**Throw-away air pre-filter panel for gas turbine intakes**

**Who needs it and why**
- Power-station operators need a first filter stage that takes fog and coarse dust out of the air before the fine filters.
- Panels stand side by side in a wall. One fitter changes each by hand, without tools.

**Volume**
- 20,000 panels a year.

**Fit**
- Holding frame to EN 15805, nominal 610 x 610 mm cell: panel face 592 x 592 mm, within 2 mm.
- The frame's four spring clips suit a depth of 25 mm, within 1.5 mm. They bear on the outer 20 mm of the upstream face.
- The frame's gasketed flange needs a flat downstream band at least 18 mm wide.
- Some housings use slide rails: nothing may stand proud of the top and bottom edges.
- Free space downstream: 30 mm.

**Duty**
- Air flow: 3,150 m³/h per panel.
- Pressure drop: 50 Pa at most when clean; changed at 250 Pa.
- Dust class: G3 to EN 779.
- Fog: up to 0.5 g of water per m³ of air. Collected water must leave on the upstream side of the gasket, up to the change point.
- Air temperature: up to 70 °C.

**Handling and safety**
- Dry mass under 1 kg.
- The fitter must be able to see the airflow direction and the top edge.
- No part may come loose and travel towards the compressor.

# The design

**What the brief works out to**

- Face speed: 3,150 m³/h / 3,600 / 0.592² m² = 2.5 m/s.
- Air load at the change point: 250 Pa x 0.592² m² = 88 N, spread over the face and pushing downstream.
- Water: 3,150 m³/h x 0.5 g/m³ = 1.6 kg/h.
- Pressure also lifts water. At 250 Pa it stands 250 / (1,000 x 9.81) = 25.5 mm higher at the downstream face than at the upstream one.

**1. A flat, deep medium instead of pleats**

Pleats would add area within the 25 mm depth. But a thin pleated sheet catches dust near its surface, gives droplets little depth in which to merge, and needs every fold supported. A flat pad stores grains through its thickness and lets drops sink straight to the bottom wall. I choose the pad.

It is reticulated polyether foam, 20 pores an inch and 22 kg/m³. Polyether stands up to water better than polyester foam. The pad weighs 0.5874² x 0.023 m³ x 22 kg/m³ = 175 g.

**2. Two nested trays instead of a box with a loose grille**

The pad needs support on both faces. A box with a flat grille glued to its wall edges would have a bond only as wide as the sheet, loaded in peel. Instead, each face is a shallow tray with four walls, and one tray nests in the other. The walls lap by 19 mm, so even the whole 88 N puts only 88 / (19 x 4 x 588) = 0.002 MPa of shear on the bond. The rim becomes two sheets thick, which helps it resist the inward pull of the loaded bars.

The outer tray is upstream and 592 mm square. The inner tray is 588.4 mm square, which leaves 0.3 mm of hot melt on each side.

**3. Polypropylene sheet instead of steel**

The two trays use about 0.39 m² of sheet. Even in 0.5 mm steel that is 0.39 x 0.0005 x 7,850 = 1.5 kg, over the limit before the pad goes in. In 1.5 mm polypropylene (PP) they weigh about 525 g, and PP does not rust.

**4. Lattices that work as a net**

Each face has 25 openings: two staggered grids of diamonds at 160 mm pitch, with 16 mm bars at 45°. The front and rear bars line up, so they do not shade each other's windows. The front is about 60% open and the rear 55%. Air passes the rear windows at 2.5 / 0.55 = 4.5 m/s, a velocity pressure of 12 Pa, which leaves most of the 50 Pa for the medium.

A bar 16 x 1.5 mm has almost no bending stiffness, so the lattice bows and carries the air in tension. Ribs would reduce the bow but take depth from the pad. I use the space downstream for the bow, but in plain PP the hot bow outgrows it, so the sheet must change. The pad is bonded to the bars of both lattices, so both share the load.

**5. A rear border that is also a dam**

The front border is 25 mm wide, enough for the clips. Behind, 25 mm would put the window sill 21.7 mm above the inside floor, below the 25.5 mm of lifted water, which would spill downstream. The rear border is therefore 40 mm, with its sill at 36.7 mm. Breaking through a 6 mm drain takes another 4 x 0.072 / 0.006 = 48 Pa, or 5 mm of water, and the sill still clears that.

Four 6 mm drains pass through both bottom walls, 9 mm behind the front face. They total 113 mm², so the fog water moves through them at only 4 mm/s. The hot melt skips the drains and runs unbroken behind them.

**6. No path round the pad**

The pad is 587.4 mm square in a room of 585.4 mm, and 23 mm thick in a depth of 22 mm. It presses on all four walls and both lattices. A bead of hot melt in the rear folds seals its edge and plugs the small corner reliefs. The outer walls stop 1 mm short of the rear face, so only the inner tray's border meets the gasket.

**7. Corners that hold square and set the depth**

Four tabs on the inner tray's side walls turn the corners and are welded inside its top and bottom walls. Beside them, four barbs catch lips on the outer side walls by 0.8 mm. The lip's catching edge is 14 mm from the front and the barb's is 11 mm from the rear, which makes 25 mm. The springy pad holds them in contact while the glue sets.

The lips reach 591 mm over the height, so they stay inside the sliding edges.

**Making the pieces**

- **Trays:** steel-rule die cutting, then hot folding over a form. At 20,000 a year I prefer two flat dies to two injection moulds almost 600 mm across. The process asks for one sheet thickness, an inside fold radius of 1.5 mm, notches where folds meet and R8 window corners that the rule can follow. The arrow is cut in the same stroke. The white marks are printed on the outer tray's sheet before it is cut.
- **Pad:** cut to length from a roll of its own width. It has no holes or shaped edges.
- **Strap:** cut from 1 mm sheet of PP without glass fibre, which bends sharply without cracking.
- **Bought in:** corona-treated PP sheet, white PP sheet for the strap, foam on the roll and polyolefin hot melt. Untreated PP would hold the glue less well.

**Order of assembly**

1. Fold the inner tray's tabs, then its walls, and weld the tabs in a square jig while the tray is empty.
2. Run hot melt on its bars and round its folds. Leave the walls bare inside so that water can run.
3. Lay in the pad and tuck in its edges and corners.
4. Weld the strap to the flat blank of the outer tray, then fold the tray. Run hot melt on its bars and on the outside of the inner walls, skipping the drains.
5. Spring the outer walls open, lower the tray until the lips pass the barbs, and press the walls home until the glue sets.

**Check against the brief**

- **Face 592 x 592 mm, depth 25 mm:** met at nominal size; squareness and tolerance to be checked on folded panels.
- **Clip area:** met; the front border is flat from 3 mm in from the edge, and the strap, which stands 1 mm proud, starts 21 mm in, beyond the clips.
- **Gasket band:** met as made, with 35 mm flat; the seal with the lattice bowed is to be tested.
- **Sliding edges:** met; nothing is proud.
- **Space downstream, 30 mm:** not met when hot. I estimate a bow of 16 mm at 250 Pa and 25 mm after creep. Heat softens PP and takes all of the remaining margin: at 70 °C it is about a third as stiff, and a net's bow grows as the cube root, to 25 x ∛3 = 36 mm. Both trays need glass-filled PP sheet, its grade chosen by hot creep tests; it may crack at the folds.
- **Flow, 50 Pa clean and G3:** to be tested. I estimate 35 Pa when clean. The foam has one pore size throughout, so it may load less evenly than a graded medium.
- **Drainage:** to be tested. The levels worked above hold with the drains down, but a frame floor or slide rail close under the holes may slow the outflow, and the foam may let drops carry over.
- **70 °C:** to be tested, above all for creep of the bars and the glue.
- **Mass under 1 kg:** met in plain PP, but open for the heavier glass-filled, flame-retardant sheet; about 700 g in plain PP before the hot melt, which adds well under 100 g.
- **Tool-free change:** no tool is needed, but the strap's hold is not yet shown. The frame's clips are the only fastening, but the cell leaves only about 9 mm round the rim for fingers, which are thicker. A flat white pull strap, 100 x 25 mm, is therefore welded on at half height, where two front bars run into the border at one upright side, clear of any slide rail. About 50 mm of its free end lies over a window, where fingers can press into the foam and close round it. A pull there peels the weld, so the weld's size must be settled by pull tests on wet, dust-laden panels.
- **Direction and top:** met. An arrow cut in the top wall points downstream, but it shows black on black, and the cell hides it once the panel is in. The front border therefore has "AIR IN" and an arrow up to "TOP" printed in white, in letters 15 mm high, between the clips on the upright side opposite the strap, since a slide rail would cover the upper edge.
- **Nothing loose:** to be tested. There are no separate fasteners, but retention depends on the hot melt's hold on foam and PP. The strap, if its weld tore, would stay ahead of the pad.
- **20,000 a year:** the processes suit it, but each panel needs 12 hot folds and five welds. That is 20,000 x 17 = 340,000 operations a year, and their cycle times and the number of stations must be worked out before release.

Other weak spots: a knock on the open lattice may overload a bar, so panels should be carried by the rim, and the strap used only to draw them out of the cell. With another edge down, only small corner gaps drain the panel. Fire behaviour and cold impact are not established. Foam and PP both burn, and fire could spread along the wall of panels, so both need flame-retardant grades, proved by a fire test on a whole panel; the mass must then be worked out again. The model below still lacks these grades and the stiffer sheet, and both hold up its release.

design.py (build123d, millimetres) builds the pieces and their assembly, and ends with product, the parts list, where each made piece names the folder of its shop programs. Its other words: joins: how the copies of a body hold; order: each copy with the way it comes from, and how far; stands: false if it is held, hung or bolted down; mounted: what a wall, door or bench holds; part_of: the larger machine; carries: the load of its use; yearly: how many are made in a year; spec: the ratings, loads, sizes and flows of such a product; tools: tool points with their payload.

FILE: design.py
from math import sqrt

from build123d import *


FACE = 592  # fits the 610 x 610 holding frame of EN 15805
DEPTH = 25
SHEET = 1.5  # polypropylene; the rim bears the inward pull of the loaded bars
FOLD_R = SHEET  # inside radius; the creases are folded hot over a form
FOLD_OUT = FOLD_R + SHEET
GLUE_LINE = 0.3  # hot melt between the lapped walls

BORDER = 25
REAR_BORDER = 40  # sealing face; stiffens the rim, and dams the 26 mm of water that FINAL_PA lifts
PITCH = 160  # of the diamonds, across and down
COLUMNS = 4
BAR = 16
WINDOW_R = 8
DIAMOND = PITCH / sqrt(2) - BAR

DRAIN_D = 6  # coalesced water leaves through both bottom walls
DRAIN_BACK = 9  # behind the front face, ahead of the hot melt that seals the lap
ARROW_LENGTH, ARROW_HEAD, ARROW_SHAFT = 14, 14, 4
ARROW_BACK = 6  # of its tail, behind the front face
STRAP_LENGTH, STRAP_WIDTH, STRAP_SHEET = 100, 25, 1  # the fitter pulls the panel out by it
STRAP_INSET = 21  # from the panel's side; the holding frame's clips bear on the outer 20

SETBACK = 1  # of the outer walls' edge, so that only the rear border meets the holding frame's gasket
OUTER_RELIEF, INNER_RELIEF = 4, 4.5  # notch where two folds meet
OUTER = dict(size=FACE, depth=DEPTH - SETBACK, border=BORDER, relief=OUTER_RELIEF, drain=DRAIN_BACK)
INNER = dict(size=FACE - 2 * (SHEET + GLUE_LINE), depth=DEPTH - FOLD_OUT, border=REAR_BORDER, relief=INNER_RELIEF, drain=DEPTH - DRAIN_BACK)
ROOM = INNER["size"] - 2 * SHEET

TAB_LENGTH, TAB_TAPER, TAB_R = 25, 9, 3  # round the corners of the inner tray
CORNER_DRAIN = 3  # the tabs stop short of the walls' upstream edge, so the panel drains whichever edge is down
TAB_TOP = INNER["depth"] - CORNER_DRAIN
LIP_WIDTH, LIP_R = 10, 1  # at the rear corners of the outer side walls
OVER_LIPS = FACE - 1  # they stay inside the top and bottom faces, which slide in rails
CATCH, BARB_LAND = 0.8, 2  # the barbs that the lips snap behind

PAD = ROOM + 2  # cut larger than its room, so that no air passes round it
PAD_LOFT = 23  # free; it presses 1 into the front lattice and its hot melt
MEDIUM = "reticulated polyether filter foam, blue, 20 pores an inch, 22 kg/m3"
FILTER_CLASS, FLOW_M3H = "EN 779 G3", 3150
CLEAN_PA, FINAL_PA = 35, 250  # pressure drop when new, and when the panel is changed
BOW_ROOM = 30  # downstream; the flat lattices carry the air as a net and bow 16 at FINAL_PA, 25 after creep and 36 when hot, which is too far
AIR_NEWTONS = round(FINAL_PA * (FACE / 1000) ** 2)


def windows(border):
    """Two staggered grids of diamonds, clipped by the border: 25 openings."""
    with BuildSketch() as lattice:
        for count in (COLUMNS, COLUMNS - 1):
            with GridLocations(PITCH, PITCH, count, count):
                Rectangle(DIAMOND, DIAMOND, rotation=45)
        Rectangle(FACE - 2 * border, FACE - 2 * border, mode=Mode.INTERSECT)
        fillet(lattice.vertices(), WINDOW_R)
    return lattice.sketch


def channel(span, legs):
    """Section of the sheet folded to a U, with its back on the x axis."""
    with BuildSketch() as section:
        RectangleRounded(span, 2 * legs, FOLD_OUT)
        offset(amount=-SHEET, mode=Mode.SUBTRACT)
        Rectangle(span, legs, align=(Align.CENTER, Align.MIN), mode=Mode.SUBTRACT)
    return Pos(0, legs) * section.sketch


def arrow():
    """Corners of the airflow arrow: across the top wall, and behind the front face."""
    neck = ARROW_BACK + ARROW_LENGTH / 2
    half = [(ARROW_SHAFT / 2, ARROW_BACK), (ARROW_SHAFT / 2, neck), (ARROW_HEAD / 2, neck)]
    return [*half, (0, ARROW_BACK + ARROW_LENGTH), *[(-x, back) for x, back in reversed(half)]]


def barb():
    """Corners of a barb, its square catch first and its ramp last: along the inner wall, and up it."""
    root, tip, catch = INNER["size"] / 2 - FOLD_OUT, FACE / 2 - SHEET + CATCH, SETBACK + LIP_WIDTH
    return [(root, catch), (tip, catch), (tip, catch + BARB_LAND), (root, INNER["depth"])]


def tray(size, depth, border, relief, drain):
    """One folded blank: the lattice on z = 0, and four walls toward +z."""
    with BuildPart() as folded:
        with BuildSketch(Plane.XZ):  # face and side walls
            add(channel(size, depth))
        extrude(amount=size / 2 - relief, both=True)
        with BuildSketch(Plane.YZ):  # top and bottom walls
            add(channel(size, depth))
        extrude(amount=size / 2 - FOLD_OUT, both=True)
        extrude(windows(border), SHEET, mode=Mode.SUBTRACT)
        with BuildSketch(Plane.XZ.offset(size / 2)):  # a drain under each column of windows
            with Locations((0, drain)), GridLocations(PITCH, 0, COLUMNS, 1):
                Circle(DRAIN_D / 2)
        extrude(amount=-SHEET, mode=Mode.SUBTRACT)
    return folded.part


def make_outer_tray():
    """The upstream half. Its walls are free at the corners: they spring open over the hot melt and are pressed home."""
    with BuildPart() as outer:
        add(tray(**OUTER))
        with BuildSketch(Plane.YZ.offset(FACE / 2), Plane.YZ.offset(SHEET - FACE / 2)):  # lips
            with Locations((0, OUTER["depth"] - LIP_WIDTH / 2)):
                RectangleRounded(OVER_LIPS, LIP_WIDTH, LIP_R)
        extrude(amount=-SHEET)
        with BuildSketch(Plane.XZ.offset(-FACE / 2)):  # marks the top and points downstream; the inner wall closes it
            Polygon(*arrow(), align=None)
        extrude(amount=SHEET, mode=Mode.SUBTRACT)
    return outer.part


def make_inner_tray():
    """The downstream half: a box with welded corners, whose bars lie behind the front ones."""
    half = INNER["size"] / 2
    tip = half - TAB_LENGTH
    with BuildPart() as inner:
        with BuildSketch():  # corner tabs, welded inside the top and bottom walls
            RectangleRounded(2 * half, ROOM, FOLD_OUT)
            offset(amount=-SHEET, mode=Mode.SUBTRACT)
        extrude(amount=TAB_TOP)
        with BuildSketch(Plane.XZ) as tab:  # they close the corners down to the folds
            Polygon((half - FOLD_OUT, FOLD_OUT), (half, FOLD_OUT), (half, TAB_TOP), (tip, TAB_TOP), (tip, FOLD_OUT + TAB_TAPER), align=None)
            fillet(tab.vertices().group_by(Axis.X)[0], TAB_R)
            mirror(about=Plane.YZ)
        extrude(amount=half, both=True, mode=Mode.INTERSECT)
        add(tray(**INNER))
        with BuildSketch(Plane.XZ.offset(half), Plane.XZ.offset(SHEET - half)):  # barbs at the ends of the top and bottom walls
            Polygon(*barb(), align=None)
            mirror(about=Plane.YZ)
        extrude(amount=-SHEET)
    return inner.part


def make_pad():
    """One open blanket, which coalesces the mist and holds the coarse dust."""
    with BuildPart() as pad:
        with BuildSketch():
            Rectangle(PAD, PAD)  # at its free size; edges and corners are tucked into the inner tray
        extrude(amount=PAD_LOFT)
    return pad.part


def make_strap():
    """A flat pull strap, welded at its outer end only; the inner end lies free over a window."""
    with BuildPart() as strap:
        with BuildSketch():
            RectangleRounded(STRAP_LENGTH, STRAP_WIDTH, WINDOW_R)
        extrude(amount=STRAP_SHEET)
    return strap.part


if __name__ == "__main__":
    rearward, forward = (-90, 0, 180), (90, 0, 0)
    assembly = Compound(children=[
        Location((0, 0, FACE / 2), rearward) * make_outer_tray(),  # Outer tray-1
        Location((0, DEPTH, FACE / 2), forward) * make_inner_tray(),  # Inner tray-1
        Location((0, DEPTH - SHEET, FACE / 2), forward) * make_pad(),  # Pad-1
        Location((FACE / 2 - STRAP_INSET - STRAP_LENGTH / 2, 0, FACE / 2), forward) * make_strap(),  # Strap-1
    ])

product = {
    "name": "Gas turbine air pre-filter panel",
    "yearly": 20000,
    "pieces": {
        "Outer tray": {"folder": "outer_tray", "material": "PP", "finish": "black plastic"},  # "AIR IN" and an arrow up to "TOP" are printed in white on its border, opposite the strap
        "Inner tray": {"folder": "inner_tray", "material": "PP", "finish": "black plastic"},
        "Pad": {"folder": "pad", "material": "foam", "finish": "#5f8fbf felt"},  # of the grade in MEDIUM
        "Strap": {"folder": "strap", "material": "PP", "finish": "white plastic"},
    },
    "joins": [  # all glue is polyolefin hot melt on corona-treated sheet
        ["Outer tray-1", "Inner tray-1", "glue"],  # the walls' lap, 19 wide: it skips the drains, and runs unbroken behind them and round the corners
        ["Outer tray-1", "Inner tray-1", "snap"],  # four lips behind four barbs, which set the depth
        ["Pad-1", "Inner tray-1", "glue"],  # on the bars, and a loop in the rear folds that seals the edge and plugs the reliefs; the walls stay bare to drain
        ["Pad-1", "Outer tray-1", "glue"],  # on the bars, so that both lattices carry the pad and bow with it
        ["Strap-1", "Outer tray-1", "weld"],  # the outer 25 of its length, where two bars run into the border
    ],
    "order": [
        {"put": ["Inner tray-1"]},
        *[{"put": [copy], "from": [0, -1, 0], "travel": 2 * DEPTH} for copy in ("Pad-1", "Outer tray-1", "Strap-1")],  # the strap is listed last, but is welded to the outer tray's flat blank beforehand
    ],
    "carries": [{"on": ["Pad-1"], "newtons": AIR_NEWTONS, "way": [0, 1, 0]}],
    "stands": False,
    "mounted": ["Inner tray-1", "Outer tray-1"],  # between the holding frame's flange and its spring clips
    "part_of": "gas turbine air intake",
    "spec": {
        "size": [FACE, DEPTH + STRAP_SHEET, FACE],  # DEPTH alone under the clips
        "grams": 700,
        "filter": {"class": FILTER_CLASS, "medium": MEDIUM, "m3_an_hour": FLOW_M3H, "clean_pa": CLEAN_PA, "final_pa": FINAL_PA, "room_behind": BOW_ROOM},
        "mates": [["Outer tray-1", "EN 15805 holding frame 610x610"], ["Inner tray-1", "EN 15805 holding frame flange"]],
        "swap": {"pull": [0, -1, 0], "grip": "Strap-1", "release": f"holding frame's clips for {DEPTH} mm panels", "live": False, "tools": False},
        "flows": [{"of": "air", "bar": FINAL_PA / 1e5, "in": [0, SHEET / 4, FACE / 2], "out": [0, DEPTH - SHEET / 4, FACE / 2]}],  # through the pores of the pad
    },
}
